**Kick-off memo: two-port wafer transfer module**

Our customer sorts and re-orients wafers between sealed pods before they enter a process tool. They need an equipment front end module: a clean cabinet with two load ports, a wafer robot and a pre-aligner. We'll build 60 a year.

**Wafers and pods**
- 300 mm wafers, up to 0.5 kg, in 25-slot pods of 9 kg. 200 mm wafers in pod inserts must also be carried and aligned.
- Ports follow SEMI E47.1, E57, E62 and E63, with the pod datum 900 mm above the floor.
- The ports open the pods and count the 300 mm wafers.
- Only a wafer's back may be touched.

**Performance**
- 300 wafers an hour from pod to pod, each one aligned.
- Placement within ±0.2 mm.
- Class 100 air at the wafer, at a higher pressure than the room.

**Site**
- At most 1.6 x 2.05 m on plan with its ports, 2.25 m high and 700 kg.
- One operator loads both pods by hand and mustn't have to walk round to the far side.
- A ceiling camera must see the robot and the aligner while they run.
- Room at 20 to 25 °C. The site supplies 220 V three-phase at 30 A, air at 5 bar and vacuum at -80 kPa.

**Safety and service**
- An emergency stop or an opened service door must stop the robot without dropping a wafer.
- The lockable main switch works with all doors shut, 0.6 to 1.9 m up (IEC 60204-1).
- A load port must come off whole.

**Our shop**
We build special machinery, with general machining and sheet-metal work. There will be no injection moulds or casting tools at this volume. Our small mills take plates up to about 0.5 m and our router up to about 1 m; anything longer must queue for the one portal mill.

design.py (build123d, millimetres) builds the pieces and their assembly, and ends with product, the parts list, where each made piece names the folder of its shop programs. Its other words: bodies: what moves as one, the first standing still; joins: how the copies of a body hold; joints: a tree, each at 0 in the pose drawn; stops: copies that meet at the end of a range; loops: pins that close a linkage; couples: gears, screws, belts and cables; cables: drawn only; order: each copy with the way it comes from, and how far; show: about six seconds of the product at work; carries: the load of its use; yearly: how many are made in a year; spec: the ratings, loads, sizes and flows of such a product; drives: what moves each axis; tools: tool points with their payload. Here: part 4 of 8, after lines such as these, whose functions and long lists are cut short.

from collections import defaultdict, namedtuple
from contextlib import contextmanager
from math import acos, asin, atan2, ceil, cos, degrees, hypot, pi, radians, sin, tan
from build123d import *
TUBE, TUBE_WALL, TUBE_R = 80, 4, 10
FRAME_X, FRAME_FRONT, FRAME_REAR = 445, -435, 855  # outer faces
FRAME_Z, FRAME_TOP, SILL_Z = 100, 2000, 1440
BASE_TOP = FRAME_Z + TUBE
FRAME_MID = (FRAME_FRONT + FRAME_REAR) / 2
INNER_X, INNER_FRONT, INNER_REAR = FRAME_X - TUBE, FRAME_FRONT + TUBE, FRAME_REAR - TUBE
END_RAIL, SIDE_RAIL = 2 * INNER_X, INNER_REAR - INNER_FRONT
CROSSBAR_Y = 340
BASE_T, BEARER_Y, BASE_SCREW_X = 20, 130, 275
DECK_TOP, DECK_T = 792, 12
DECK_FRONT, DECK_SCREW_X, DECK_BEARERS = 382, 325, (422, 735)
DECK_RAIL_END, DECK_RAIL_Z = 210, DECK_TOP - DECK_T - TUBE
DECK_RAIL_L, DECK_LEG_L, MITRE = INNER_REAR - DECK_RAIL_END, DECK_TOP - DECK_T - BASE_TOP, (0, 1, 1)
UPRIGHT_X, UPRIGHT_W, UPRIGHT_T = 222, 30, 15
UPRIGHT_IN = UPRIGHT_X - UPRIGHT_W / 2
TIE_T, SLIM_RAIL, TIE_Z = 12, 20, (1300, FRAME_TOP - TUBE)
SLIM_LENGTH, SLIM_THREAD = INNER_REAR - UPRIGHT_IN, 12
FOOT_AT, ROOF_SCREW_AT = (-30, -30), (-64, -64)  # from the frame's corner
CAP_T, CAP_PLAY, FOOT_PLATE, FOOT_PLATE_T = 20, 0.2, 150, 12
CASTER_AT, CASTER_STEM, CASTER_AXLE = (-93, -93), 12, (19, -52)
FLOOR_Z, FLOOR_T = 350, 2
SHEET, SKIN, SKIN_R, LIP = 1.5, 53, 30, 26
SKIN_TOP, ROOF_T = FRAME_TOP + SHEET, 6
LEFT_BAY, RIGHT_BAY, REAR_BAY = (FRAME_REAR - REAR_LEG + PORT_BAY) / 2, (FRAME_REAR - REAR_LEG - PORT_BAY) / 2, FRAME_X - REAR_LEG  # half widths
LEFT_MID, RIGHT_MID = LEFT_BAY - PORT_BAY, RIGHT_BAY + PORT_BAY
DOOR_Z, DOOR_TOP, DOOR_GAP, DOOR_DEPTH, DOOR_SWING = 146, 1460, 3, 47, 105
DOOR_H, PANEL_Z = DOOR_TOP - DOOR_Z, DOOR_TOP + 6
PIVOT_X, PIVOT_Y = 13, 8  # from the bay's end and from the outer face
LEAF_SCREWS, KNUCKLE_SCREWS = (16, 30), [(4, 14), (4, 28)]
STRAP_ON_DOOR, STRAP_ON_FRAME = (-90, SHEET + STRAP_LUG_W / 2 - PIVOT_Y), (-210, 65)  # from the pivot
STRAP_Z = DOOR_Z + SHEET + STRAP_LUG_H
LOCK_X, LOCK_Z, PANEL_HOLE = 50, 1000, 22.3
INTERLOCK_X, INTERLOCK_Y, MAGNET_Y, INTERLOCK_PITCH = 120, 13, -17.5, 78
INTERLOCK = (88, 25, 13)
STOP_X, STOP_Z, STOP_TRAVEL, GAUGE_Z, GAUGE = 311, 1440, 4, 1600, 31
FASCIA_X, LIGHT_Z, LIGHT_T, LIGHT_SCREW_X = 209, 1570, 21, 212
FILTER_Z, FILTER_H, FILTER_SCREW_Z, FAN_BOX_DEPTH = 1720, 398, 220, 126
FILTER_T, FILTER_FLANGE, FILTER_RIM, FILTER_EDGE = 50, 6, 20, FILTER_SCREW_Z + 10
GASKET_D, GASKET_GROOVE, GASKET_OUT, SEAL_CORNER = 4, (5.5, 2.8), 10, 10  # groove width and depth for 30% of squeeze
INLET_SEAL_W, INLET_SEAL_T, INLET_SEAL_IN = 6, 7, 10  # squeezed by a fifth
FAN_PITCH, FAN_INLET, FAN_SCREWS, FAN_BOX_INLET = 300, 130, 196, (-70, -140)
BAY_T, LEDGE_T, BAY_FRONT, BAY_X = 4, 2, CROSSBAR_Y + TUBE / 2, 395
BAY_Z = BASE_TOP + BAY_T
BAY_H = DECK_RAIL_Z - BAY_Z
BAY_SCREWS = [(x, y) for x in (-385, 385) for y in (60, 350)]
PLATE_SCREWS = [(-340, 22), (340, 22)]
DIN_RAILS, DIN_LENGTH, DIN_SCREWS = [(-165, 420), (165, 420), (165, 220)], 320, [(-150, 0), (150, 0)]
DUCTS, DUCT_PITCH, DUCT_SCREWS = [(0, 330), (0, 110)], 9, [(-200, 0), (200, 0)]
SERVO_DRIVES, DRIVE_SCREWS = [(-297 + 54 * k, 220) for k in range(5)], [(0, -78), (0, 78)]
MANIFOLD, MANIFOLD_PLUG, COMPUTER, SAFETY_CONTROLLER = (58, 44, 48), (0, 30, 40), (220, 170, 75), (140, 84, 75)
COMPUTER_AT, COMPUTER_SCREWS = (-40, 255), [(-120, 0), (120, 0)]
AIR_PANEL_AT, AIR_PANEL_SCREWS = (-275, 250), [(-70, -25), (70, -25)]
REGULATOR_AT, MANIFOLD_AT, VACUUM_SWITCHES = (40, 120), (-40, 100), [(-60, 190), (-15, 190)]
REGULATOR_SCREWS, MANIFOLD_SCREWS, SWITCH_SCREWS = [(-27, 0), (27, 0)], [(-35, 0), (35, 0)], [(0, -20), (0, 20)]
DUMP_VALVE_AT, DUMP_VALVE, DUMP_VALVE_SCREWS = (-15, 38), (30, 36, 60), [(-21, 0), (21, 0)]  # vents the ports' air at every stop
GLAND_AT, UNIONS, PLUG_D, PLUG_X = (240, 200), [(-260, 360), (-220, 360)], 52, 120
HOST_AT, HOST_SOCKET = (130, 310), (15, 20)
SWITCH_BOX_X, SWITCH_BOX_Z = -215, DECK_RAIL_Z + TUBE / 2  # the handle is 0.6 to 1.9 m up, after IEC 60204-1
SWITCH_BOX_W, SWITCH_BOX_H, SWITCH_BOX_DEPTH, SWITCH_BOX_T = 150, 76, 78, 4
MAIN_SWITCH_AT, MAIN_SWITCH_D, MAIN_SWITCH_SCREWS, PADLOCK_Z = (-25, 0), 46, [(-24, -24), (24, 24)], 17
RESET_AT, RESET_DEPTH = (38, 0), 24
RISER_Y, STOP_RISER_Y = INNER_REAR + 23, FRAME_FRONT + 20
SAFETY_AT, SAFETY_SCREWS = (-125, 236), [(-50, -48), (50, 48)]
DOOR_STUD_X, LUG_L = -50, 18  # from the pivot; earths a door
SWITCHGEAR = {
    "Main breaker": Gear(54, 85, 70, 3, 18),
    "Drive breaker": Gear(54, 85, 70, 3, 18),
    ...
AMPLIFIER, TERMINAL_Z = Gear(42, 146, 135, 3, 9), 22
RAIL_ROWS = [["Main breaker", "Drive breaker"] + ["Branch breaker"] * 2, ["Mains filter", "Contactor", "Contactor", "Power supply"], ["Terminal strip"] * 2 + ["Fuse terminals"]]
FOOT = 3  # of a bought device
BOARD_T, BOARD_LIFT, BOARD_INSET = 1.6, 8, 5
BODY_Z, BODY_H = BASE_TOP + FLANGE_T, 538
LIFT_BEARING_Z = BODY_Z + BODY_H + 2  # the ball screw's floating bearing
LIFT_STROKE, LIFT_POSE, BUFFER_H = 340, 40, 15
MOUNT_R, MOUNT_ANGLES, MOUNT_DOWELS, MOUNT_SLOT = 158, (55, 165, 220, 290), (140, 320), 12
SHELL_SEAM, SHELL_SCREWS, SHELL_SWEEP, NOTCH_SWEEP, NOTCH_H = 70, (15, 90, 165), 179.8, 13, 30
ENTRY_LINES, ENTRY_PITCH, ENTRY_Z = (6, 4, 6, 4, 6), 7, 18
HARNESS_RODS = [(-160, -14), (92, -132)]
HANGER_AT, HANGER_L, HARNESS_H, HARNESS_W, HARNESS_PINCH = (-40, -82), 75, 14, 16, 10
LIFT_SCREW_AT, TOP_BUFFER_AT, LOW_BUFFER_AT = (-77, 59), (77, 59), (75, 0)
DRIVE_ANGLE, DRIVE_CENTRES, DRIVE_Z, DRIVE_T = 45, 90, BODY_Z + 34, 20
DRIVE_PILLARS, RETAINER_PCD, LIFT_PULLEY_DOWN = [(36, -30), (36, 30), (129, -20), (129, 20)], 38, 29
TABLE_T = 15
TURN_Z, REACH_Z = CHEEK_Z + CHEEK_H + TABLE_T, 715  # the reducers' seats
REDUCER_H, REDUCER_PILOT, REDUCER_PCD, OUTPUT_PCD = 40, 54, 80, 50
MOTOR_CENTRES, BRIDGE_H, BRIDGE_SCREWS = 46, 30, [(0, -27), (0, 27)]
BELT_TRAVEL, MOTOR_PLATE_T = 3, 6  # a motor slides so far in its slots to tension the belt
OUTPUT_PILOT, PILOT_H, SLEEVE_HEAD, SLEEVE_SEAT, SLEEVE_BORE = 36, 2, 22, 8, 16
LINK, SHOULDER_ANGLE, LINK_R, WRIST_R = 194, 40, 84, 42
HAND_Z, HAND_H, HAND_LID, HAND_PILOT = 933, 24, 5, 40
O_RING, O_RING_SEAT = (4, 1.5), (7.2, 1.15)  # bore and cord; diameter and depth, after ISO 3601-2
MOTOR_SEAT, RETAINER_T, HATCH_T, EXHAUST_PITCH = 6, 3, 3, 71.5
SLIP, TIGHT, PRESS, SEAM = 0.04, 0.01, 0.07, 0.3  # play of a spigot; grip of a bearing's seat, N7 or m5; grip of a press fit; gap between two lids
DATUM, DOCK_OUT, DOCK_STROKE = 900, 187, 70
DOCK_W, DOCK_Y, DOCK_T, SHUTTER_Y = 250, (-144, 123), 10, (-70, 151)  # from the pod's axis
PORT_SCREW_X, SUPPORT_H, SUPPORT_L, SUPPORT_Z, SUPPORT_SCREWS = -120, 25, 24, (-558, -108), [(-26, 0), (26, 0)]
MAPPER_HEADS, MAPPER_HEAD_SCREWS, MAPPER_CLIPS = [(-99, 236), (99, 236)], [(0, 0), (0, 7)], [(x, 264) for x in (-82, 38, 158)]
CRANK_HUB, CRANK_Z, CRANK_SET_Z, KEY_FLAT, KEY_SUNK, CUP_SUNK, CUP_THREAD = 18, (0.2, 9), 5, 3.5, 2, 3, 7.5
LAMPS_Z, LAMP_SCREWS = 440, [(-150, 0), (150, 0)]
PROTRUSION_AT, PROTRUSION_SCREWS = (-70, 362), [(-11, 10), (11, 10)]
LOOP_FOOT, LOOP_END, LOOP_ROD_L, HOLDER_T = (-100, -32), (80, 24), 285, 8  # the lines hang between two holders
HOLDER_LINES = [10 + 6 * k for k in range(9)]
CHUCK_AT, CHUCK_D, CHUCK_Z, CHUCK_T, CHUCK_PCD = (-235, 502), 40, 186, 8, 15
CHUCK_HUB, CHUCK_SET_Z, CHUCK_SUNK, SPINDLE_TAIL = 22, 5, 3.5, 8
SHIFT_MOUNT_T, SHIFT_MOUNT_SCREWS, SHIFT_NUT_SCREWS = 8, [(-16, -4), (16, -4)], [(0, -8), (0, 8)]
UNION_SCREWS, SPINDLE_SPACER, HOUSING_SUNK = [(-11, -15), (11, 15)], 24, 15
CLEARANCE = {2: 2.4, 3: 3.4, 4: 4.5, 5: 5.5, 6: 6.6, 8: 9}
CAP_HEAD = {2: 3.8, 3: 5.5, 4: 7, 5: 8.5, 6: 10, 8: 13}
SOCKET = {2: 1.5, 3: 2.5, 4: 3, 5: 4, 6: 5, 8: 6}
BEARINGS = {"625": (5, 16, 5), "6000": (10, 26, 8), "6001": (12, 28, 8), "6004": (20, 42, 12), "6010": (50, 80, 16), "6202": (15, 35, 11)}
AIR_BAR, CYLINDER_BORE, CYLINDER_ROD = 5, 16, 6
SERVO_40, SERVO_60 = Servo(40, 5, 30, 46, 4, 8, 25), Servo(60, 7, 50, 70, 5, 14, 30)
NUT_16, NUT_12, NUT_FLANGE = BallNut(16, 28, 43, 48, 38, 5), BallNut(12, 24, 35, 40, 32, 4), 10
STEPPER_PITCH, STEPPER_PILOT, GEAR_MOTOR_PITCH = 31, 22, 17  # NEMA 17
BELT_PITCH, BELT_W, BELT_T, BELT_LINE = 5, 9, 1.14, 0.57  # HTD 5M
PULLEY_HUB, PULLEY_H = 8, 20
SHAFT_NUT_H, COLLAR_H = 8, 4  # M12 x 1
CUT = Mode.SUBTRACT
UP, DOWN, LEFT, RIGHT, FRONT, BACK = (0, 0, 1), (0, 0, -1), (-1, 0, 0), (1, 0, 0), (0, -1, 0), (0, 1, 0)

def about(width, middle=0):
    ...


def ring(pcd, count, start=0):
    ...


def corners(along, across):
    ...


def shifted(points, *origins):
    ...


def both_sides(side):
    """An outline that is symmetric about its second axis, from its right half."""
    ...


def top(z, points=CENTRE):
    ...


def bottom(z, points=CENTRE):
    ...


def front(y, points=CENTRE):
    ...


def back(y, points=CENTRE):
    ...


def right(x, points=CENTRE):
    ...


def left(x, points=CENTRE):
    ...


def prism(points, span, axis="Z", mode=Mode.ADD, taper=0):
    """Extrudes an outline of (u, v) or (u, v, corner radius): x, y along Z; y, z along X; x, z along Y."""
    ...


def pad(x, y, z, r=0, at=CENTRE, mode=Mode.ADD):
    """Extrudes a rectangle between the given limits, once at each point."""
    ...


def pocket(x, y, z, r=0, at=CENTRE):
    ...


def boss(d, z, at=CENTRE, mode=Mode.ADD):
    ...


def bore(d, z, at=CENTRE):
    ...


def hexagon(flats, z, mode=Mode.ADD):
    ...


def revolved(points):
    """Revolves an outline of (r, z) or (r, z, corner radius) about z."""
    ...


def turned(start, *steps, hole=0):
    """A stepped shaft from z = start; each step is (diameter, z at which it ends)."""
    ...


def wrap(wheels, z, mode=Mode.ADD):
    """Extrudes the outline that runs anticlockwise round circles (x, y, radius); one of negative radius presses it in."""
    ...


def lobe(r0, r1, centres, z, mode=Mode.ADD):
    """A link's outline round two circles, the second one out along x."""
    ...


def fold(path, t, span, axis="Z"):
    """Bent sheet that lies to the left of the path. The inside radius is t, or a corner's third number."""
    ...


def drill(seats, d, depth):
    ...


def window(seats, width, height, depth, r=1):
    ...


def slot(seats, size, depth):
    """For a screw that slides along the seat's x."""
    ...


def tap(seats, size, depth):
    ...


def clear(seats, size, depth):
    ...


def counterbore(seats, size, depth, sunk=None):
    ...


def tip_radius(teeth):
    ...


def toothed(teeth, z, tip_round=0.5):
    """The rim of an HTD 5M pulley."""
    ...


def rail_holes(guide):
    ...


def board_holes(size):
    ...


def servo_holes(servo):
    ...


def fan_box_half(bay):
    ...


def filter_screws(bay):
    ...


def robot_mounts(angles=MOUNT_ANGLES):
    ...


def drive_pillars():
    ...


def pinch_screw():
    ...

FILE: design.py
def servo_case(servo, length):
    half, relief = servo.side / 2, CAP_HEAD[servo.screw] + 6
    with BuildPart() as case:
        pad(about(servo.side), about(servo.side), (-length, 0), 3)
        pocket(about(relief), about(relief), (-length, -servo.flange), 3, ring(servo.pcd + 6, 4, 45))
        boss(servo.pilot, (0, 2.5))
        bore(servo.shaft + 0.1, (-15, 2.5))
        pad((-8, 8), (-half - 6, -half), (-length + 4, -length + 34), 1)
        clear(top(0, servo_holes(servo)), servo.screw, servo.flange)
    return case.part


def stepper_case(shaft):
    with BuildPart() as case:
        pad(about(42), about(42), (-40, 0), 4)
        boss(STEPPER_PILOT, (0, 2))
        bore(shaft + 0.1, (-15, 2))
        tap(top(0, corners(STEPPER_PITCH, STEPPER_PITCH)), 3, 5)
    return case.part


def make_shift_nut():
    with BuildPart() as nut:
        turned(-10, (10.2, 0), (22, 4), hole=8.1)
        clear(top(4, SHIFT_NUT_SCREWS), 3, 4)
    return nut.part


def make_key_motor_case():
    with BuildPart() as case:
        turned(-56, (24, -21), (25, 0), (7, 2.5))
        bore(5.1, (-15, 2.5))
        tap(top(0, ring(GEAR_MOTOR_PITCH, 2)), 3, 6)
    return case.part


def make_reducer_case():
    with BuildPart() as case:
        turned(-5, (REDUCER_PILOT - SLIP, 0), (90, 10), (70, 27.9), hole=30.1)
        clear(top(10, ring(REDUCER_PCD, 6)), 4, 10)
    return case.part


def make_reducer_output():
    with BuildPart() as output:
        turned(28, (64, REDUCER_H), hole=30.1)
        drill(top(REDUCER_H), OUTPUT_PILOT, PILOT_H)
        tap(top(REDUCER_H, ring(OUTPUT_PCD, 6)), 4, 10)
    return output.part


def make_reducer_input():
    with BuildPart() as shaft:
        turned(-38, (30, REDUCER_H - 2), hole=21)
        pocket((-16, -14.5), about(12), (-38, -28))
    return shaft.part


def ball_nut(nut):
    with BuildPart() as body:
        turned(NUT_FLANGE - nut.length, (nut.body, 0), (nut.flange, NUT_FLANGE), hole=nut.screw_d + 0.1)
        clear(top(NUT_FLANGE, ring(nut.pcd, 4, 45)), nut.screw, NUT_FLANGE)
        drill(left(-nut.flange / 2, [(0, NUT_FLANGE / 2)]), 4, 5)  # flush grease nipple
    return body.part


def make_lift_ball_screw():
    """The shoulder on the fixed bearings is z = 0."""
    end = LIFT_BEARING_Z - DRIVE_Z - DRIVE_T
    with BuildPart() as screw:
        turned(-LIFT_PULLEY_DOWN - PULLEY_H, (10, -LIFT_PULLEY_DOWN), (12, 0), (16, end), (10, end + 8))
        pocket((-6, -4.5), about(8), (-LIFT_PULLEY_DOWN - PULLEY_H, -LIFT_PULLEY_DOWN))
    return screw.part


def make_port_ball_screw():
    """The middle of the lower support is z = 0."""
    half, span = SUPPORT_L / 2, SUPPORT_Z[1] - SUPPORT_Z[0]
    with BuildPart() as screw:
        turned(-half - 26, (8, -half - 10), (10, half), (12, span - half), (10, span + half))
    return screw.part


def make_support_housing():
    with BuildPart() as housing:
        prism(both_sides([(18, -18), (18, 1), (35, 1), (35, SUPPORT_H)]), about(SUPPORT_L))
        bore(19.1, about(SUPPORT_L))
        clear(front(1, SUPPORT_SCREWS), 6, SUPPORT_H)
    return housing.part


def pulley_set_screw(hole):
    return left(-hole / 2 - 6, [(0, PULLEY_HUB / 2)])


def pulley(teeth, hole):
    flange = 2 * tip_radius(teeth) + 3
    with BuildPart() as wheel:
        turned(0, (hole + 12, PULLEY_HUB), (flange, PULLEY_HUB + 1))
        toothed(teeth, (PULLEY_HUB + 1, PULLEY_H - 1), tip_round=0)
        boss(flange, (PULLEY_H - 1, PULLEY_H))
        bore(hole, (0, PULLEY_H))
        tap(pulley_set_screw(hole), 3, 7)
    return wheel.part


def belt(teeth_a, teeth_b, centres, idlers=()):
    """The belt's back, on the pulleys' tips; its teeth are left out"""
    roller = BEARINGS["6202"][1] / 2 + BELT_T
    with BuildPart() as band:
        for t, mode in ((BELT_T, Mode.ADD), (0, CUT)):
            wrap([(0, 0, tip_radius(teeth_a) + t), (centres, 0, tip_radius(teeth_b) + t), *[(x, y, t - roller) for x, y in idlers]], about(BELT_W), mode)
    return band.part


def make_buffer():
    with BuildPart() as buffer:
        turned(-6, (6, 0), (20, BUFFER_H))
    return buffer.part


def make_blower_case():
    with BuildPart() as case:
        pad(about(220), about(220), (0, 3), 10)
        bore(FAN_INLET, (0, 3))
        boss(12, (0, 64), corners(FAN_SCREWS, FAN_SCREWS))
        with BuildSketch(Plane.XY.offset(64)):
            for angle in (45, 135):
                SlotOverall(294, 16, rotation=angle)
        extrude(amount=4)
        boss(60, (40, 68))
        tap(bottom(0, corners(FAN_SCREWS, FAN_SCREWS)), 4, 12)
    return case.part


def make_blower_wheel():
    with BuildPart() as wheel:
        turned(6, (190, 8), hole=FAN_INLET + 6)
        turned(36, (72, 58), (190, 60))
        bore(60.2, (39.9, 60))
        with BuildSketch(Plane.XY.offset(8)):
            with PolarLocations(73, 7):
                Rectangle(54, 2, rotation=55)
        extrude(amount=50)
    return wheel.part


def make_exhaust_fan_case():
    with BuildPart() as case:
        pad(about(80), about(80), (0, 25), 4)
        bore(76, (0, 25))
        pad(about(78), about(4), (0, 3))
        turned(0, (30, 3), (20, 18))
        clear(top(25, corners(EXHAUST_PITCH, EXHAUST_PITCH)), 4, 25)
    return case.part


def make_exhaust_fan_wheel():
    with BuildPart() as wheel:
        boss(30, (4, 23))
        with Locations((0, 0, 13.5)), PolarLocations(24, 7):
            Box(23, 16, 1, rotation=(45, 0, 0))
        bore(20.2, (4, 18.1))
    return wheel.part


def seal_size(bay, beyond):
    """Length and height of a seal whose middle lies so far beyond a fan box's walls."""
    return 2 * (fan_box_half(bay) + beyond), FILTER_H + 2 * beyond


def seal_strip(size, width, depth, mode=Mode.ADD):
    with BuildSketch(Plane.XZ) as strip:
        RectangleRounded(size[0] + width, size[1] + width, SEAL_CORNER + width / 2)
        RectangleRounded(size[0] - width, size[1] - width, SEAL_CORNER - width / 2, mode=CUT)
    extrude(strip.sketch, -depth, mode=mode)


def filter_cell(bay):
    """Its flange lies on y = 0, and has a groove for the gasket and slots for the screws."""
    width = 2 * fan_box_half(bay)
    with BuildPart() as cell:
        pad(about(width - 4 * SHEET), (-FILTER_T, 0), about(FILTER_H - 4 * SHEET))
        pad(about(width + 2 * FILTER_RIM), (0, FILTER_FLANGE), about(2 * FILTER_EDGE))
        seal_strip(seal_size(bay, GASKET_OUT), *GASKET_GROOVE, CUT)
        window(back(FILTER_FLANGE), width - 36, FILTER_H - 36, FILTER_FLANGE)
        slot(back(FILTER_FLANGE, filter_screws(bay)), 5, FILTER_FLANGE)
    return cell.part


def filter_gasket(bay):
    """Lets no air past the filter."""
    with BuildPart() as gasket:
        with BuildSketch(Plane.XZ.offset(-GASKET_D / 2), mode=Mode.PRIVATE) as outline:
            RectangleRounded(*seal_size(bay, GASKET_OUT), SEAL_CORNER)
        path = outline.sketch.wire()
        with BuildSketch(Plane(path @ 0, z_dir=path % 0)) as cord:
            Circle(GASKET_D / 2)
        sweep(cord.sketch, path)
    return gasket.part


def inlet_seal(bay):
    """Between fan box and panel, it parts the air inlets from the clean room. A hollow section, drawn solid"""
    with BuildPart() as seal:
        seal_strip(seal_size(bay, -INLET_SEAL_IN), INLET_SEAL_W, INLET_SEAL_T)
    return seal.part


def make_levelling_foot():
    """The spindle turns in its pad, whose lug takes an M12 floor anchor. Drawn as one piece"""
    anchor, lug_t = 54, 4
    with BuildPart() as foot:
        revolved([(0, 0), (30, 0), (30, 6), (12, 16), (8, 16), (8, 120), (0, 120)])
        hexagon(19, (16, 28))
        lobe(30, 15, anchor, (0, lug_t))
        bore(13, (0, lug_t), [(anchor, 0)])
    return foot.part


def make_caster_fork():
    with BuildPart() as fork:
        turned(-16, (54, -6), (CASTER_STEM, FOOT_PLATE_T))
        hexagon(41, (-6, 0))
        prism([(-16, -16), (20, -16), (30, -62, 8), (8, -62, 8)], about(34), "Y")
        pocket((-20, 40), about(26), (-70, -19))
        with Locations(*front(0, [CASTER_AXLE])):
            Cylinder(4, 26)
    return fork.part


def leaf_screws():
    return front(SKIN - PIVOT_Y - SHEET - 4, [(0, -z) for z in LEAF_SCREWS])


def make_hinge_leaf():
    """About the pivot; the door's edge is z = 0."""
    y = SKIN - PIVOT_Y - SHEET
    with BuildPart() as leaf:
        prism([(-7, -1), (-7, -5), (y - 4, -5, 2), (y - 4, -36), (y, -36), (y, -1)], about(16), "X")
        turned(-1, (10, 0), (6, 10))
        clear(leaf_screws(), 5, 4)
    return leaf.part


def knuckle_holes():
    return right(PIVOT_X - DOOR_GAP - SHEET, KNUCKLE_SCREWS)


def make_hinge_knuckle():
    width = 2 * (PIVOT_X - DOOR_GAP - SHEET)
    with BuildPart() as knuckle:
        pad(about(width), (-5, 10), (0, 34))
        bore(6.1, (0, 11))
        tap(knuckle_holes(), 3, width)
    return knuckle.part


def make_lock_body():
    """The door's outer face is z = 0."""
    with BuildPart() as body:
        turned(-50, (28, -SHEET), (22, 2), hole=12)
        bore(16, (-2, 2))
        pocket((-15, 2), (-15, 2), (-50, -46))
    return body.part


def make_lock_cam():
    tongue = (-SKIN - 3.1, -SKIN - 0.1)
    with BuildPart() as cam:
        turned(tongue[1], (11.9, -2), (15.8, 2))
        pad((-40, 8), about(16), tongue, 5)
        pad((-12, 0), about(4), (-49, -46))
        hexagon(6, (-3, 2), CUT)
    return cam.part


def door_seal(bay):
    """Strips 7 thick at the sides and 9 thick above and below, squeezed by a third. Drawn as the shut door leaves it"""
    half, width = bay - DOOR_GAP, 6
    with BuildPart() as seal:
        pad(about(2 * half), (DOOR_DEPTH, SKIN - SHEET), (0, DOOR_H))
        pad(about(2 * (bay - LIP - 1)), (DOOR_DEPTH, SKIN), (0, DOOR_H))
        pocket(about(2 * (half - width)), (0, SKIN), (width, DOOR_H - width))
    return seal.part


def make_door_magnet():
    with BuildPart() as magnet:
        pad(about(INTERLOCK[0]), about(22), (SILL_Z - INTERLOCK[2] - DOOR_TOP + SHEET, 0), 3)
        tap(top(0, ring(INTERLOCK_PITCH, 2)), 4, 10)
    return magnet.part


def make_stop_guard():
    with BuildPart() as guard:
        revolved([(PANEL_HOLE / 2, 0), (40, 0), (40, 39, 1), (37, 39, 1), (37, 2), (PANEL_HOLE / 2, 2)])
        prism(both_sides([(15, 17, 5), (17, 40)]), about(90), "Y", CUT)
    return guard.part


def make_stop_operator():
    with BuildPart() as operator:
        turned(-22, (20, -11), (22, 2), (30, 10), hole=10)
    return operator.part


def make_stop_button():
    with BuildPart() as button:
        turned(-24, (14, -22), (9.9, 10 + STOP_TRAVEL), (40, 23))
        fillet(button.edges().sort_by(Axis.Z)[-1], 5)
    return button.part


def make_stop_contacts():
    with BuildPart() as block:
        pad(about(28), about(40), (-32, -12), 2)
        pad((-14, 6), about(40), (-53, -32), 1)
        bore(20, (-22, -12))
        bore(15, (-30, -22))
    return block.part


def snap_in(width, height, panel, bezel, depth):
    """A panel device with its bezel on z = 0 and a barb each side behind the panel."""
    x = width / 2 - 0.1
    with BuildPart() as device:
        pad(about(width + 4), about(height + 4), (0, bezel), 2)
        pocket(about(width - 1), about(height - 1), (bezel - 0.5, bezel), 1)
        pad((-x, x), about(height - 0.2), (-depth, 0), 2)
        prism(both_sides([(x, -panel - 6), (x + 0.6, -panel)]), about(8), "Y")
    return device.part


def device(width, height, depth, screws, size, foot=0):
    """A housing on z = 0, screwed down through itself or through a foot plate."""
    with BuildPart() as housing:
        pad(about(width), about(height), (0, depth), min(3, width / 4, height / 4))
        if foot:
            x, y = (max(abs(p[k]) for p in screws) + 1.25 * size for k in (0, 1))
            pad(about(max(2 * x, 12)), about(max(2 * y, 12)), (0, foot), 2)
        clear(bottom(0, screws), size, foot or depth)
    return housing.part


def make_status_lamps():
    with BuildPart() as strip:
        add(device(274, 25, 7, LAMP_SCREWS, 3, FOOT))
        pad(about(28), about(14), (7, 9), 2, [(34 * (k - 3.5), 0) for k in range(8)])
    return strip.part


def make_union_case():
    with BuildPart() as case:
        pad(about(38), about(38), (-FOOT, 0), 4)
        boss(28, (-30, 0))
        bore(24, (-SPINDLE_TAIL - 2, 0))
        bore(8.1, (-SPINDLE_TAIL - 14, 0))
        bore(4, (-30, 0))
        clear(top(0, UNION_SCREWS), 3, FOOT)
    return case.part


def make_union_rotor():
    with BuildPart() as rotor:
        turned(-14, (8, 0), (5, 5), hole=2.5)
    return rotor.part


def make_mapper_head():
    with BuildPart() as head:
        pad(about(7), (-14, 11), (0, 5), 1)
        clear(top(5, MAPPER_HEAD_SCREWS), 2, 5)
    return head.part


def make_protrusion_sensor():
    """Looks down across the open pod's mouth."""
    with BuildPart() as sensor:
        pad(about(31), (-6, 15), (0, FOOT), 1)
        prism(both_sides([(15, 0), (15, 14, 6), (3, 22), (3, 29, 2)]), (-6, 3), "Y")
        clear(top(FOOT, PROTRUSION_SCREWS), 3, FOOT)
    return sensor.part


def plunger_sensor(size):
    with BuildPart() as sensor:
        turned(-DOCK_T, (size, 0), (size + 3, 0.8), (size / 2, 2))
    return sensor.part


def make_suction_cup():
    """Its lip stands proud of the door's face, so that the pod's door presses it."""
    lip = CUP_SUNK + 0.8
    with BuildPart() as cup:
        revolved([(3, 0), (11, 0), (15, lip - 0.5), (15, lip), (14, lip), (10.5, 1), (3, 1)])
    return cup.part


def make_o_ring():
    hole, cord = O_RING
    with BuildPart() as seal:
        Torus((hole + cord) / 2, cord / 2)
    return seal.part


def make_mains_plug():
    """NEMA L15-30P; the cord enters at z = 0."""
    with BuildPart() as plug:
        revolved([(0, 0), (16, 0, 2), (PLUG_D / 2, 30, 10), (PLUG_D / 2, 85, 2), (0, 85)])
        with BuildSketch(Plane.XY.offset(85)):
            with PolarLocations(14, 4):
                Rectangle(1.8, 10)
        extrude(amount=22)
    return plug.part


def make_main_switch():
    """Its plate lies on z = 0. A padlock passes the collar and the handle only when it is off."""
    with BuildPart() as switch:
        pad(about(64), about(64), (0, FOOT), 5)
        turned(-62, (MAIN_SWITCH_D, -38), (MAIN_SWITCH_D - 2, -36), (MAIN_SWITCH_D, 0))
        turned(FOOT, (56, PADLOCK_Z + 6), hole=52)
        bore(10, (-30, FOOT))
        pocket((-2, 14), (-2, 14), (0, FOOT))
        drill(back(28, [(0, PADLOCK_Z)]), 7, 56)
        clear(top(FOOT, MAIN_SWITCH_SCREWS), 4, FOOT)
    return switch.part


def make_main_switch_handle():
    with BuildPart() as handle:
        turned(-30, (9.9, FOOT + 0.2), (50, 12))
        pad((0, 12), about(4), (0.2, 12))
        pad(about(10), about(48), (12, 34), 4)
        drill(right(5, [(0, PADLOCK_Z)]), 7, 10)
    return handle.part


def trunking(width, depth, heights):
    """With its lid on. Its back is x = 0."""
    with BuildPart() as duct:
        pad((0, depth), about(width), heights, 1)
        pocket((1.2, depth - 1.2), about(width - 2.4), heights)
    return duct.part

def make_cable_entry():
    """Fills the notch of the robot's shell and grips the lines; x runs outward."""
    with BuildPart() as block:
        pad((-18, 2), about(38), (0, NOTCH_H), 1)
        for k, d in enumerate(ENTRY_LINES):
            drill(right(2, [(ENTRY_PITCH * (k - 2), ENTRY_Z)]), d, 20)
    return block.part


def flat_sensor(length, width, height, screw_x):
    """Inductive; it senses over its top."""
    with BuildPart() as sensor:
        pad(about(length), about(width), (0, height), 1)
        counterbore(top(height, [(screw_x, 0)]), 3, height)
    return sensor.part


def ring_lug():
    boss(10, (0, 3))
    pad(about(5), (4.5, LUG_L), (1, 5))


def make_earth_stud():
    """ISO 13918 PT M5 on z = 0, with its ring lug between lock washers and a nut."""
    with BuildPart() as stud:
        boss(5, (0, 12))
        ring_lug()
        hexagon(8, (3, 7))
    return stud.part


def make_earth_screw():
    """M5 x 10 on z = 0, with its ring lug between lock washers."""
    with BuildPart() as screw:
        turned(-7, (5, 3), (CAP_HEAD[5], 8))
        hexagon(SOCKET[5], (5, 8), CUT)
        ring_lug()
    return screw.part


def make_line_holder():
    """Tubes and leads of 4 snap into its keyholes."""
    lines, z = [(0, y) for y in HOLDER_LINES], (-HOLDER_T, 0)
    with BuildPart() as holder:
        pad((-6, 4), (-5, HOLDER_LINES[-1] + 4), z, 2)
        bore(4, z, lines)
        pocket((0, 4), about(3), z, at=lines)
        bore(CLEARANCE[4], z)
    return holder.part


def make_hose_barb():
    with BuildPart() as barb:
        turned(-3, (3, 0), (5, 3), (2.8, 9), hole=1.5)
    return barb.part


def bulkhead(size, flats, length, hole):
    with BuildPart() as fitting:
        turned(-10, (size, 0), (flats - 2, length))
        hexagon(flats, (0, 6))
        bore(hole, (-10, length))
    return fitting.part


def grommet(hole, wall, lip=2):
    with BuildPart() as ring_seal:
        turned(-wall - 2, (hole + 2 * lip, -wall), (hole, 0), (hole + 4, 2), hole=hole - 5)
    return ring_seal.part


def make_filter_regulator():
    with BuildPart() as regulator:
        add(device(42, 42, 48, REGULATOR_SCREWS, 4, FOOT))
        with Locations(*front(-10, [(0, 28)])):
            Cylinder(16, 150)
        boss(30, (48, 58))
    return regulator.part


def make_light_bar():
    with BuildPart() as bar:
        prism(both_sides([(UPRIGHT_IN - 1, -UPRIGHT_T), (UPRIGHT_IN - 1, 0), (217, 0), (217, LIGHT_T)]), about(30), "Y")
        clear(top(LIGHT_T, ring(2 * LIGHT_SCREW_X, 2)), 4, LIGHT_T)
    return bar.part


def make_mounting_rail():
    with BuildPart() as rail:
        fold(both_sides([(-17.5, 6.5), (-13.5, 6.5, 0.5), (-13.5, 0, 0.5)]), 1, about(DIN_LENGTH), "X")
        clear(top(1, DIN_SCREWS), 4, 1)
    return rail.part


def poles(gear):
    return [gear.pitch * (k - (gear.poles - 1) / 2) for k in range(gear.poles)]


def rail_device(gear, toggle=False):
    """Clips on a top-hat rail, EN 60715. Wires enter at top and bottom; their screws lie in the shoulders."""
    half, shoulder, ways = gear.height / 2, gear.depth - 18, [(u, TERMINAL_Z) for u in poles(gear)]
    with BuildPart() as housing:
        prism(both_sides([(half, 4), (half, shoulder), (half - 18, shoulder), (half - 18, gear.depth)]), about(gear.width), "X")
        prism(both_sides([(16.5, 4), (16.5, 6.5), (17.5, 6.5), (17.5, 7.5)]), about(gear.width), "X", CUT)
        drill(front(-half, ways) + back(half, ways), 3, 6)
        drill(top(shoulder, [(u, v) for u in poles(gear) for v in about(gear.height - 16)]), 4, 4)
        if toggle:
            prism([(-2, gear.depth), (8, gear.depth), (12, gear.depth + 8, 1), (7, gear.depth + 8, 1)], about(gear.width - 6), "X")
    return housing.part


def make_servo_drive():
    """Mains at the top, the motor below, the bus in front; a heat sink on one side."""
    width, height, depth = AMPLIFIER[:3]
    case = device(width, height, depth, DRIVE_SCREWS, 4, FOOT)
    with BuildPart() as amplifier:
        add(case)
        for z in range(30, 90, 8):
            pocket((-width / 2, 9 - width / 2), about(height), (z, z + 5))
        drill(back(height / 2, [(u, TERMINAL_Z) for u in poles(AMPLIFIER)]), 3, 6)
        window(top(depth, [(0, 56)]), 28, 12, 1)
        window(top(depth, [(0, -40)]), 10, 40, 6)
    return amplifier.part


def make_computer():
    """Cooled by the fins of its lid."""
    width, length, height = COMPUTER
    case = device(*COMPUTER, COMPUTER_SCREWS, 4, FOOT)
    with BuildPart() as computer:
        add(case)
        pocket(about(width), about(6), (height - 14, height), at=[(0, y) for y in range(-30, length // 2 - 5, 10)])
    return computer.part


def make_safety_controller():
    width, length, height = SAFETY_CONTROLLER
    case = device(*SAFETY_CONTROLLER, SAFETY_SCREWS, 4, FOOT)
    with BuildPart() as controller:
        add(case)
        pocket(about(width), about(20), (height - 15, height), at=[(0, y) for y in about(length)])
        drill(top(height - 15, [(10 * k, y) for k in range(-6, 7) for y in about(length - 10)]), 4, 4)
    return controller.part


def make_valve_manifold():
    """Five valves side by side on a base, each with a manual override; one plug serves all their coils."""
    _, height, depth = MANIFOLD
    pitch, (_, y, z) = 10.5, MANIFOLD_PLUG
    block = device(*MANIFOLD, MANIFOLD_SCREWS, 4, FOOT)
    with BuildPart() as manifold:
        add(block)
        pocket(about(0.5), about(height), (30, depth), at=[(pitch * (k - 2.5), 0) for k in range(6)])
        drill(top(depth, [(pitch * k, 14) for k in range(-2, 3)]), 4, 1)
        pad(about(30), (height / 2 - 2, y), about(10, z), 1)
    return manifold.part


def make_wiring_duct():
    with BuildPart() as duct:
        pad(about(640), about(40), (0, 60))
        pocket(about(640), about(36), (2, 60))
        pocket(about(4.5), about(40), (12, 60), at=[(DUCT_PITCH * k, 0) for k in range(-34, 35)])
        pocket(about(2 * DUCT_PITCH), (0, 20), (12, 60), at=[(DUCT_PITCH * k, 0) for k in (3, 13)])  # fingers broken out for the fans' cables
        clear(top(2, DUCT_SCREWS), 4, 2)
    return duct.part


# ================================================================ putting it together
# Each copy is placed once, at its step of the order of assembly, on the body that carries it.
PLACES, BODIES, BENCHES = defaultdict(list), defaultdict(list, frame=[]), [[]]
JOINS, JOINTS, STOPS, COUPLES, LOOPS, DRIVES, TOOLS, MATES, CABLES = [], [], [], [], [], [], [], [], []
CAP, BUTTON_HEAD, SUNK, SET = "Cap", "Button", "Countersunk", "Set"
SCREW_STANDARDS, SCREW_PIECES = {CAP: "ISO4762", BUTTON_HEAD: "ISO7380", SUNK: "ISO10642", SET: "ISO4026"}, {}
ORIGIN, FLIP = Location(), Rot(180, 0, 0)

# Walls are seen from outside: x to the right, y into the machine, the frame's face on y = 0.
FRONT_WALL, SIDE_WALL = Pos(0, FRAME_FRONT), Pos(FRAME_X, 0) * Rot(0, 0, 90)
LEFT_WALL, REAR_WALL, RIGHT_WALL = Pos(-FRAME_X, LEFT_MID) * Rot(0, 0, -90), Pos(0, FRAME_REAR) * Rot(0, 0, 180), SIDE_WALL * Pos(RIGHT_MID, 0)
BAYS = [("Left", LEFT_WALL, LEFT_BAY), ("Rear", REAR_WALL, REAR_BAY), ("Right", RIGHT_WALL, RIGHT_BAY)]
CORNERS = [Pos(x, y) * Rot(0, 0, 90 * k) for k, (x, y) in enumerate([(FRAME_X, FRAME_REAR), (-FRAME_X, FRAME_REAR), (-FRAME_X, FRAME_FRONT), (FRAME_X, FRAME_FRONT)])]
PORTS = {"front": FRONT_WALL * Pos(0, -DOCK_OUT, DATUM), "side": SIDE_WALL * Pos(0, -DOCK_OUT, DATUM)}
BAY, ALIGNER = Pos(0, BAY_FRONT, BAY_Z), Pos(*CHUCK_AT, DECK_TOP)
SWITCH_PLATE, AIR_PANEL = BAY * back(BAY_T)[0], BAY * Pos(AIR_PANEL_AT) * Rot(0, 0, 180)
MAINS_PLUG = Pos(PLUG_X, BAY_FRONT + GLAND_AT[1], PLUG_D / 2) * Rot(0, -90, 0)
SWITCH_BOX = REAR_WALL * front(TUBE - SWITCH_BOX_DEPTH, [(SWITCH_BOX_X, SWITCH_BOX_Z)])[0]
ARCH_FOOT, ARCH_END = Pos(*HARNESS_RODS[1], TURN_Z + 40), Pos(*HANGER_AT, TURN_Z - TABLE_T - HANGER_L + 2) * Rot(0, 0, 180)
SHELL_NOTCH, SHOULDER = Rot(0, 0, SHELL_SEAM - NOTCH_SWEEP / 2), Rot(0, 0, SHOULDER_ANGLE)
ELBOW = SHOULDER * Pos(LINK, 0) * Rot(0, 0, 180 - 2 * SHOULDER_ANGLE)
WRIST = ELBOW * Pos(LINK, 0)
HAND = WRIST * Rot(0, 0, 90 + SHOULDER_ANGLE) * Pos(0, 0, HAND_Z)


def point(place, local=(0, 0, 0)):
    return [round(v, 3) for v in (place * Pos(local)).position]


def heading(place, local=UP):
    return [round(v, 6) for v in (place * Pos(local)).position - place.position]


def on(place, seats):
    return [place * seat for seat in seats]


def raised(place, z):
    return place * Pos(0, 0, z)


def add_copy(piece, place, body="frame"):
    PLACES[piece].append(place)
    BODIES[body].append(f"{piece}-{len(PLACES[piece])}")
    return BODIES[body][-1]


def put(piece, place, way=UP, body="frame", travel=60, then=()):
    """One step. The way that it comes from is in the piece's own coordinates; further moves outward are in the machine's."""
    return put_unit([(piece, place, body)], way, travel, then)[0]


def put_unit(parts, way=UP, travel=60, then=()):
    """One step for several (piece, place, body): the parts of a bought unit, or copies that don't touch."""
    names = [add_copy(*part) for part in parts]
    way = heading(parts[0][1], way)
    BENCHES[-1].append({"put": names, "path": [[travel * v for v in way], *then]} if then else {"put": names, "from": way, "travel": travel})
    return names


def put_all(piece, places, way=UP, body="frame", travel=60, then=()):
    """Copies of one piece, in one step for each direction."""
    lots = defaultdict(list)
    for place in places:
        lots[tuple(heading(place, way))].append((piece, place, body))
    return [name for lot in lots.values() for name in put_unit(lot, way, travel, then)]


def screws(kind, size, length, place, seats, body="frame", then=()):
    """Every thread on a moving body, a drive or a fan gets a low-outgassing threadlocker"""
    piece = f"{kind} screw M{size}x{length}"
    SCREW_PIECES[piece] = {"bought": f"{SCREW_STANDARDS[kind]} M{size}x{length}", "material": "stainless steel 304"}
    return put_all(piece, on(place, seats), UP, body, length + 1, then)


@contextmanager
def group(name, place=ORIGIN, *path):
    """What is put inside is built aside, and then comes in along the path (given from its place outward)."""
    BENCHES.append([])
    yield
    steps = BENCHES.pop()
    BENCHES[-1] += [{"group": name, "steps": steps}, {"put": [f"@{name}"], "path": [heading(place, move) for move in path]}]


def join(kind, one, *others):
    JOINS.extend([one, other, kind] for other in others)


def joint(name, kind, parent, place, axis=UP, **more):
    """The body that it moves has the joint's name."""
    JOINTS.append({"name": name, "type": kind, "on": parent, "moves": name, "at": point(place), "axis": heading(place, axis), **more})


def stop(name, at, *between):
    STOPS.append({"joint": name, "at": at, "between": between})


def drive(name, by, rated, peak, speed, brake=False):
    DRIVES.append({"joint": name, "by": by, "rated": rated, "peak": peak, "speed": speed, "brake": brake})


def air_drive(name, by, piston, speed):
    """Rated at its pull; its push is the peak. The valve's exhaust throttles set the speed."""
    pull, push = (int(AIR_BAR / 10 * pi / 4 * (piston**2 - rod**2)) for rod in (CYLINDER_ROD, 0))
    drive(name, by, pull, push, speed)


def fit_belt(piece, place, body, follows, driver, wheels, **more):
    name = add_copy(piece, place, body)
    BENCHES[-1].append({"put": [name], "in_place": "wound"})  # an endless belt, laid round its pulleys
    COUPLES.append({"follows": follows, "drive": driver, "between": wheels, "belt": name, **more})
    return name


def belt_plane(pulley_place):
    return raised(pulley_place, (PULLEY_HUB + PULLEY_H) / 2)


def fit_pulley(teeth, hole, place, body):
    wheel = put(f"Pulley {teeth}x{hole}", place, UP, body)
    screws(SET, 3, 6, place * Pos(0.5, 0), pulley_set_screw(hole), body)
    return wheel


def fit_bearing(number, place, inner, outer, way=UP):
    return put_unit([(f"Inner ring {number}", place, inner), (f"Outer ring {number}", place, outer)], way)


def fit_guide(guide, place, blocks, fixed, moving, length):
    """A rail along the place's x, with its blocks and screws of that length."""
    put(f"Rail {guide.rail_w}", place, UP, fixed)
    screws(CAP, guide.screw, length, place, top(guide.seat, [(x, 0) for x in rail_holes(guide)]), fixed)
    for x in sorted(blocks):
        put(f"Guide block {guide.rail_w}", place * Pos(x, 0), RIGHT, moving, guide.length)


def fit_servo(piece, servo, place, fixed, rotor, length=10):
    motor = put_unit([(f"{piece} case", place, fixed), (f"{piece} shaft", place, rotor)], DOWN)
    screws(CAP, servo.screw, length, place, bottom(-servo.flange, servo_holes(servo)), fixed)
    joint(rotor, "hinge", fixed, place)
    return motor


def fit_dowels(piece, holder, places, way=UP, body="frame"):
    for pin in put_all(piece, places, way, body, 45):
        join("press", pin, holder)


def fit_cable_sleeve(holder, place, body):
    join("press", put("Cable sleeve", raised(place, SLEEVE_SEAT), DOWN, body), holder)


def fit_harness_clamp(rod, place, way, body):
    join("clamp", put("Harness clamp", place, way, body, 300), rod)
    put_all("Tapping screw 3.5x16", on(place, pinch_screw()), UP, body, 17)


def fit_slide(piece, slide, place, fixed, name, speed, **more):
    """An air slide with its table at the -x end."""
    unit = put_unit([(f"{piece} body", place, fixed), (f"{piece} table", place * Pos(-slide.stroke / 2, 0), name)])
    joint(name, "slide", fixed, place, RIGHT, range=[0, slide.stroke], **more)
    stop(name, 0, *unit)
    stop(name, slide.stroke, *unit)
    air_drive(name, unit, slide.bore, speed)


def fit_board(piece, size, place):
    put_all("Board spacer", on(place, top(0, board_holes(size))))
    put(piece, raised(place, BOARD_LIFT))
    screws(CAP, 3, 6, place, top(BOARD_LIFT + BOARD_T, board_holes(size)))


def fit_device(piece, place, holes, size=4, length=10, seat=FOOT, body="frame"):
    put(piece, place, UP, body)
    screws(CAP, size, length, place, top(seat, holes), body)


def weld_in(piece, place, way, *neighbours):
    name = put(piece, place, way, travel=120)
    join("weld", name, *neighbours)
    return name


def door_pivot(wall, bay):
    return wall * Pos(bay - PIVOT_X, PIVOT_Y - SKIN)


def door_stud(wall, bay):
    return door_pivot(wall, bay) * Pos(DOOR_STUD_X, STRAP_ON_DOOR[1], STRAP_Z) * Rot(0, 0, -90)


def build_frame():
    rear_right, rear_left, front_left, front_right = posts = put_all("Post", [c * Pos(-TUBE / 2, -TUBE / 2, (FRAME_Z + FRAME_TOP) / 2) for c in CORNERS])
    levels = {"rail": FRAME_Z + TUBE / 2, "sill": SILL_Z + TUBE / 2, "top rail": FRAME_TOP - TUBE / 2}
    for level, z in levels.items():
        weld_in(f"Left {level}", LEFT_WALL * Pos(LEFT_MID - FRAME_MID, TUBE / 2, z), FRONT, rear_left, front_left)
        weld_in(f"Rear {level}", REAR_WALL * Pos(0, TUBE / 2, z), FRONT, rear_left, rear_right)
    weld_in("Right rail", SIDE_WALL * Pos(FRAME_MID, TUBE / 2, levels["rail"]), FRONT, rear_right, front_right)
    weld_in("Front rail", FRONT_WALL * Pos(0, TUBE / 2, levels["rail"]), FRONT, front_left, front_right)
    weld_in("Crossbar", Pos(0, CROSSBAR_Y, levels["rail"]), UP, "Left rail-1", "Right rail-1")
    for y in about(2 * BEARER_Y):
        weld_in("Robot bearer", Pos(0, y, levels["rail"] - BASE_T / 2), UP, "Left rail-1", "Right rail-1")
    for x, rail, post in zip(about(END_RAIL + TUBE), ("Left rail-1", "Right rail-1"), (rear_left, rear_right)):
        leg = weld_in("Deck leg", Pos(x, DECK_RAIL_END + TUBE / 2, BASE_TOP + DECK_LEG_L / 2), UP, rail)
        weld_in("Deck rail", Pos(x, (DECK_RAIL_END + INNER_REAR) / 2, DECK_RAIL_Z + TUBE / 2), UP, leg, post)
    for y in DECK_BEARERS:
        weld_in("Deck bearer", Pos(0, y, DECK_RAIL_Z + TUBE / 2), UP, "Deck rail-1", "Deck rail-2")
    weld_in("Switch box", SWITCH_BOX, UP, "Deck bearer-2")
    weld_in("Line tray", Pos(0, 0, DECK_RAIL_Z), DOWN, "Deck bearer-1", "Deck bearer-2")
    slim = [weld_in(f"Right {level}", SIDE_WALL * Pos(UPRIGHT_IN + SLIM_LENGTH / 2, SLIM_RAIL / 2, levels[level]), FRONT, rear_right) for level in ("sill", "top rail")]
    weld_in("Port upright", SIDE_WALL * Pos(UPRIGHT_X, 0, FRAME_Z), FRONT, "Right rail-1", *slim)
    for piece, wall, side, end, post, rail in (
        ("Side tie", SIDE_WALL, -1, -INNER_FRONT, front_right, "Right rail-1"),
        ("Front tie", FRONT_WALL, -1, INNER_X, front_left, "Front rail-1"),
        ("Front tie", FRONT_WALL, 1, INNER_X, front_right, "Front rail-1"),
    ):
        ties = [weld_in(piece, wall * Pos(side * (UPRIGHT_IN + end) / 2, 0, z), FRONT, post) for z in TIE_Z]
        weld_in("Port upright", wall * Pos(side * UPRIGHT_X, 0, FRAME_Z), FRONT, rail, *ties)
    for name, wall, bay in BAYS:
        weld_in("Strap boss", door_pivot(wall, bay) * Pos(*STRAP_ON_FRAME, BASE_TOP), UP, f"{name} rail-1")
    for corner, post in zip(CORNERS, posts):
        weld_in("Post cap", raised(corner, SKIN_TOP - CAP_T), UP, post)
        weld_in("Foot plate", raised(corner, FRAME_Z - FOOT_PLATE_T), DOWN, post)
    for corner in CORNERS:
        underside = raised(corner, FRAME_Z - FOOT_PLATE_T)
        caster = underside * Pos(CASTER_AT) * Rot(0, 0, 180)
        put_unit([("Caster fork", caster), ("Caster wheel", caster * front(12.5, [CASTER_AXLE])[0])], DOWN)
        with group(f"foot {len(PLACES['Foot nut']) + 1}", corner, (0, 0, -100)):
            put("Levelling foot", corner * Pos(FOOT_AT) * Rot(0, 0, 45))
            put("Foot nut", underside * Pos(FOOT_AT) * FLIP, DOWN)


def build_base():
    base = Pos(0, 0, BASE_TOP)
    plate = put("Base plate", raised(base, -BASE_T), travel=1900)
    fit_dowels("Dowel 8x40", plate, top(BASE_TOP - BASE_T, robot_mounts(MOUNT_DOWELS)))
    screws(CAP, 8, 20, base, top(-8, corners(2 * BASE_SCREW_X, 2 * BEARER_Y)))


def switchgear_places():
    """Each rail's devices, side by side from its -x end, with their terminals before the duct's slots."""
    for (x, y), pieces in zip(DIN_RAILS, RAIL_ROWS):
        x += 20 - DIN_LENGTH / 2
        for piece in pieces:
            half = SWITCHGEAR[piece].width / 2
            x = DUCT_PITCH * ceil((x + half) / DUCT_PITCH)
            yield piece, SWITCH_PLATE * Pos(x, y)
            x += half + 4


def build_main_switch():
    place = SWITCH_BOX * Pos(MAIN_SWITCH_AT)
    switch, handle = put_unit([("Main switch", place), ("Main switch handle", place, "main switch")], travel=80)
    screws(CAP, 4, 8, place, top(FOOT, MAIN_SWITCH_SCREWS))
    join("snap", put("Reset button", SWITCH_BOX * Pos(RESET_AT)), "Switch box-1")
    joint("main switch", "hinge", "frame", place, range=[0, 90], holds_by=[switch, handle])
    stop("main switch", 0, handle, switch)
    stop("main switch", 90, handle, switch)


def build_electrical_bay():
    put("Bay floor", raised(BAY, -BAY_T), travel=25, then=[(900, 0, 0)])
    for x, y in BAY_SCREWS:
        screws(BUTTON_HEAD, 5, 12, BAY, top(0, [(x, y)]), then=[(x, 0, 0)])
    with group("switchgear", ORIGIN, (-850, 0, 0)):
        plate = put("Electrical plate", BAY)
        join("weld", put("Floor ledge", Pos(0, BAY_FRONT, FLOOR_Z), FRONT), plate)  # spot welds
        rails = put_all("Mounting rail", on(SWITCH_PLATE, top(0, DIN_RAILS)))
        screws(BUTTON_HEAD, 4, 6, SWITCH_PLATE, top(1, shifted(DIN_SCREWS, *DIN_RAILS)))
        for (piece, place), rail in zip(switchgear_places(), [rail for rail, row in zip(rails, RAIL_ROWS) for _ in row]):
            join("clamp", put(piece, place, RIGHT, travel=750), rail)  # by its own spring clip
        put_all("Wiring duct", on(SWITCH_PLATE, top(0, DUCTS)))
        screws(BUTTON_HEAD, 4, 8, SWITCH_PLATE, top(2, shifted(DUCT_SCREWS, *DUCTS)))
        put_all("Servo drive", on(SWITCH_PLATE, top(0, SERVO_DRIVES)), travel=150)
        screws(CAP, 4, 8, SWITCH_PLATE, top(FOOT, shifted(DRIVE_SCREWS, *SERVO_DRIVES)))
    screws(BUTTON_HEAD, 4, 10, BAY, top(BAY_T, PLATE_SCREWS))
    screws(BUTTON_HEAD, 4, 10, BAY, bottom(BAY_H - BAY_T, PLATE_SCREWS))
    for piece, nut, points in (("Mains gland", "Gland nut", [GLAND_AT]), ("Bulkhead union", "Union nut", UNIONS)):
        put_all(piece, on(BAY, bottom(-BAY_T, points)))
        put_all(nut, on(BAY, top(0, points)))
    fit_device("Computer", BAY * Pos(COMPUTER_AT), COMPUTER_SCREWS, length=8)
    with group("air panel", ORIGIN, (0, 0, 20), (0, 300, 0)):
        put("Air panel", AIR_PANEL)
        for piece, points, holes in (("Filter regulator", [REGULATOR_AT], REGULATOR_SCREWS), ("Valve manifold", [MANIFOLD_AT], MANIFOLD_SCREWS), ("Vacuum sensor", VACUUM_SWITCHES, SWITCH_SCREWS), ("Dump valve", [DUMP_VALVE_AT], DUMP_VALVE_SCREWS)):
            for place in on(AIR_PANEL, front(0, points)):
                fit_device(piece, place, holes, length=8)
    screws(BUTTON_HEAD, 4, 10, AIR_PANEL, top(BAY_T, AIR_PANEL_SCREWS))
    put("Mains plug", MAINS_PLUG, BACK, travel=400)
    join("snap", put("Host socket", BAY * bottom(-BAY_T, [HOST_AT])[0]), "Bay floor-1")
    build_main_switch()
    for piece, side, y, post, out in (
        ("Riser trunking", 1, RISER_Y, "Post-1", (0, 300, 0)),
        ("Riser trunking", -1, RISER_Y, "Post-2", (0, 300, 0)),
        ("Stop trunking", 1, STOP_RISER_Y, "Post-4", (0, 0, 1900)),
    ):
        join("glue", put(piece, Pos(side * INNER_X, y) * Rot(0, 0, 90 + 90 * side), RIGHT, travel=20, then=[out]), post)  # its own foam tape


def fit_rotary_drive(name, seat, fixed):
    """Servo, 2:1 belt and 50:1 reducer under and on the plate whose top is the seat."""
    shaft, rotor = f"{name} input", f"{name} motor"
    _, output, wave = put_unit([("Reducer case", seat, fixed), ("Reducer output", seat, name), ("Reducer input", seat, shaft)])
    screws(CAP, 4, 20, seat, top(10, ring(REDUCER_PCD, 6)), fixed)
    bridge = seat * Pos(MOTOR_CENTRES, 0, -TABLE_T - BRIDGE_H)
    wheel_place = bridge * Pos(-MOTOR_CENTRES, 0, MOTOR_SEAT + 1)
    wheel = put("Pulley 28x30", wheel_place, DOWN, shaft)
    screws(SET, 3, 6, wheel_place * Pos(0.5, 0), pulley_set_screw(30), shaft)
    with group(rotor, bridge, (6, 0, 0), (0, 0, -60)):
        put("Motor bridge", bridge, UP, fixed)
        motor = fit_servo("Arm motor", SERVO_40, bridge, fixed, rotor)
        pinion = fit_pulley(14, 8, raised(bridge, MOTOR_SEAT + 1), rotor)
    screws(CAP, 5, 25, seat * Pos(MOTOR_CENTRES, 0), top(0, BRIDGE_SCREWS), fixed)
    joint(shaft, "hinge", fixed, seat)
    COUPLES.append({"follows": shaft, "drive": name, "ratio": -50, "between": [wave, output], "unit": True})
    fit_belt("Motor belt", belt_plane(wheel_place), fixed, rotor, shaft, [pinion, wheel], ratio=2)
    drive(name, motor, 22, 56, 180)


def build_lift_drive():
    plate = Pos(*LIFT_SCREW_AT, DRIVE_Z) * Rot(0, 0, DRIVE_ANGLE)
    shoulder, width = raised(plate, DRIVE_T), BEARINGS["6001"][2]
    put_all("Drive pillar", top(BODY_Z, drive_pillars()))
    with group("lift drive", ORIGIN, (0, 0, 80)):
        put("Lift drive plate", plate)
        for k in (2, 1):
            fit_bearing("6001", raised(shoulder, -k * width), "lift screw", "frame")
        put("Bearing retainer", shoulder)
        screws(CAP, 3, 8, shoulder, top(RETAINER_T, ring(RETAINER_PCD, 3)))
        with group("lift ball screw", ORIGIN, (0, 0, 60)):
            screw, nut = put_unit([("Lift ball screw", shoulder, "lift screw"), ("Lift ball nut", Pos(*LIFT_SCREW_AT, TURN_Z - TABLE_T - NUT_FLANGE), "lift")])
            inner, _ = fit_bearing("6000", Pos(*LIFT_SCREW_AT, LIFT_BEARING_Z), "lift screw", "frame")
            join("press", inner, screw)  # on a k5 journal, drawn at its nominal size
        put("Bearing collar", raised(shoulder, -2 * width) * FLIP, UP, "lift screw")
        put("Thin nut M12", raised(shoulder, -2 * width - COLLAR_H) * FLIP, UP, "lift screw")
        put("Lift motor plate", plate * Pos(DRIVE_CENTRES, 0, -MOTOR_PLATE_T), DOWN)
        motor = fit_servo("Lift motor", SERVO_60, plate * Pos(DRIVE_CENTRES, 0, MOTOR_SEAT) * FLIP, "frame", "lift motor", 20)
        wheel_place = raised(shoulder, -LIFT_PULLEY_DOWN) * FLIP
        pinion = fit_pulley(24, 14, wheel_place * Pos(DRIVE_CENTRES, 0), "lift motor")
        wheel = fit_pulley(24, 10, wheel_place, "lift screw")
        joint("lift screw", "hinge", "frame", shoulder)
        COUPLES.append({"follows": "lift screw", "drive": "lift", "ratio": -36, "between": [screw, nut], "unit": True})
        fit_belt("Lift belt", belt_plane(wheel_place), "frame", "lift motor", "lift screw", [pinion, wheel])
    screws(CAP, 5, 65, plate, top(DRIVE_T, DRIVE_PILLARS))
    drive("lift", motor, 360, 1000, 500, brake=True)
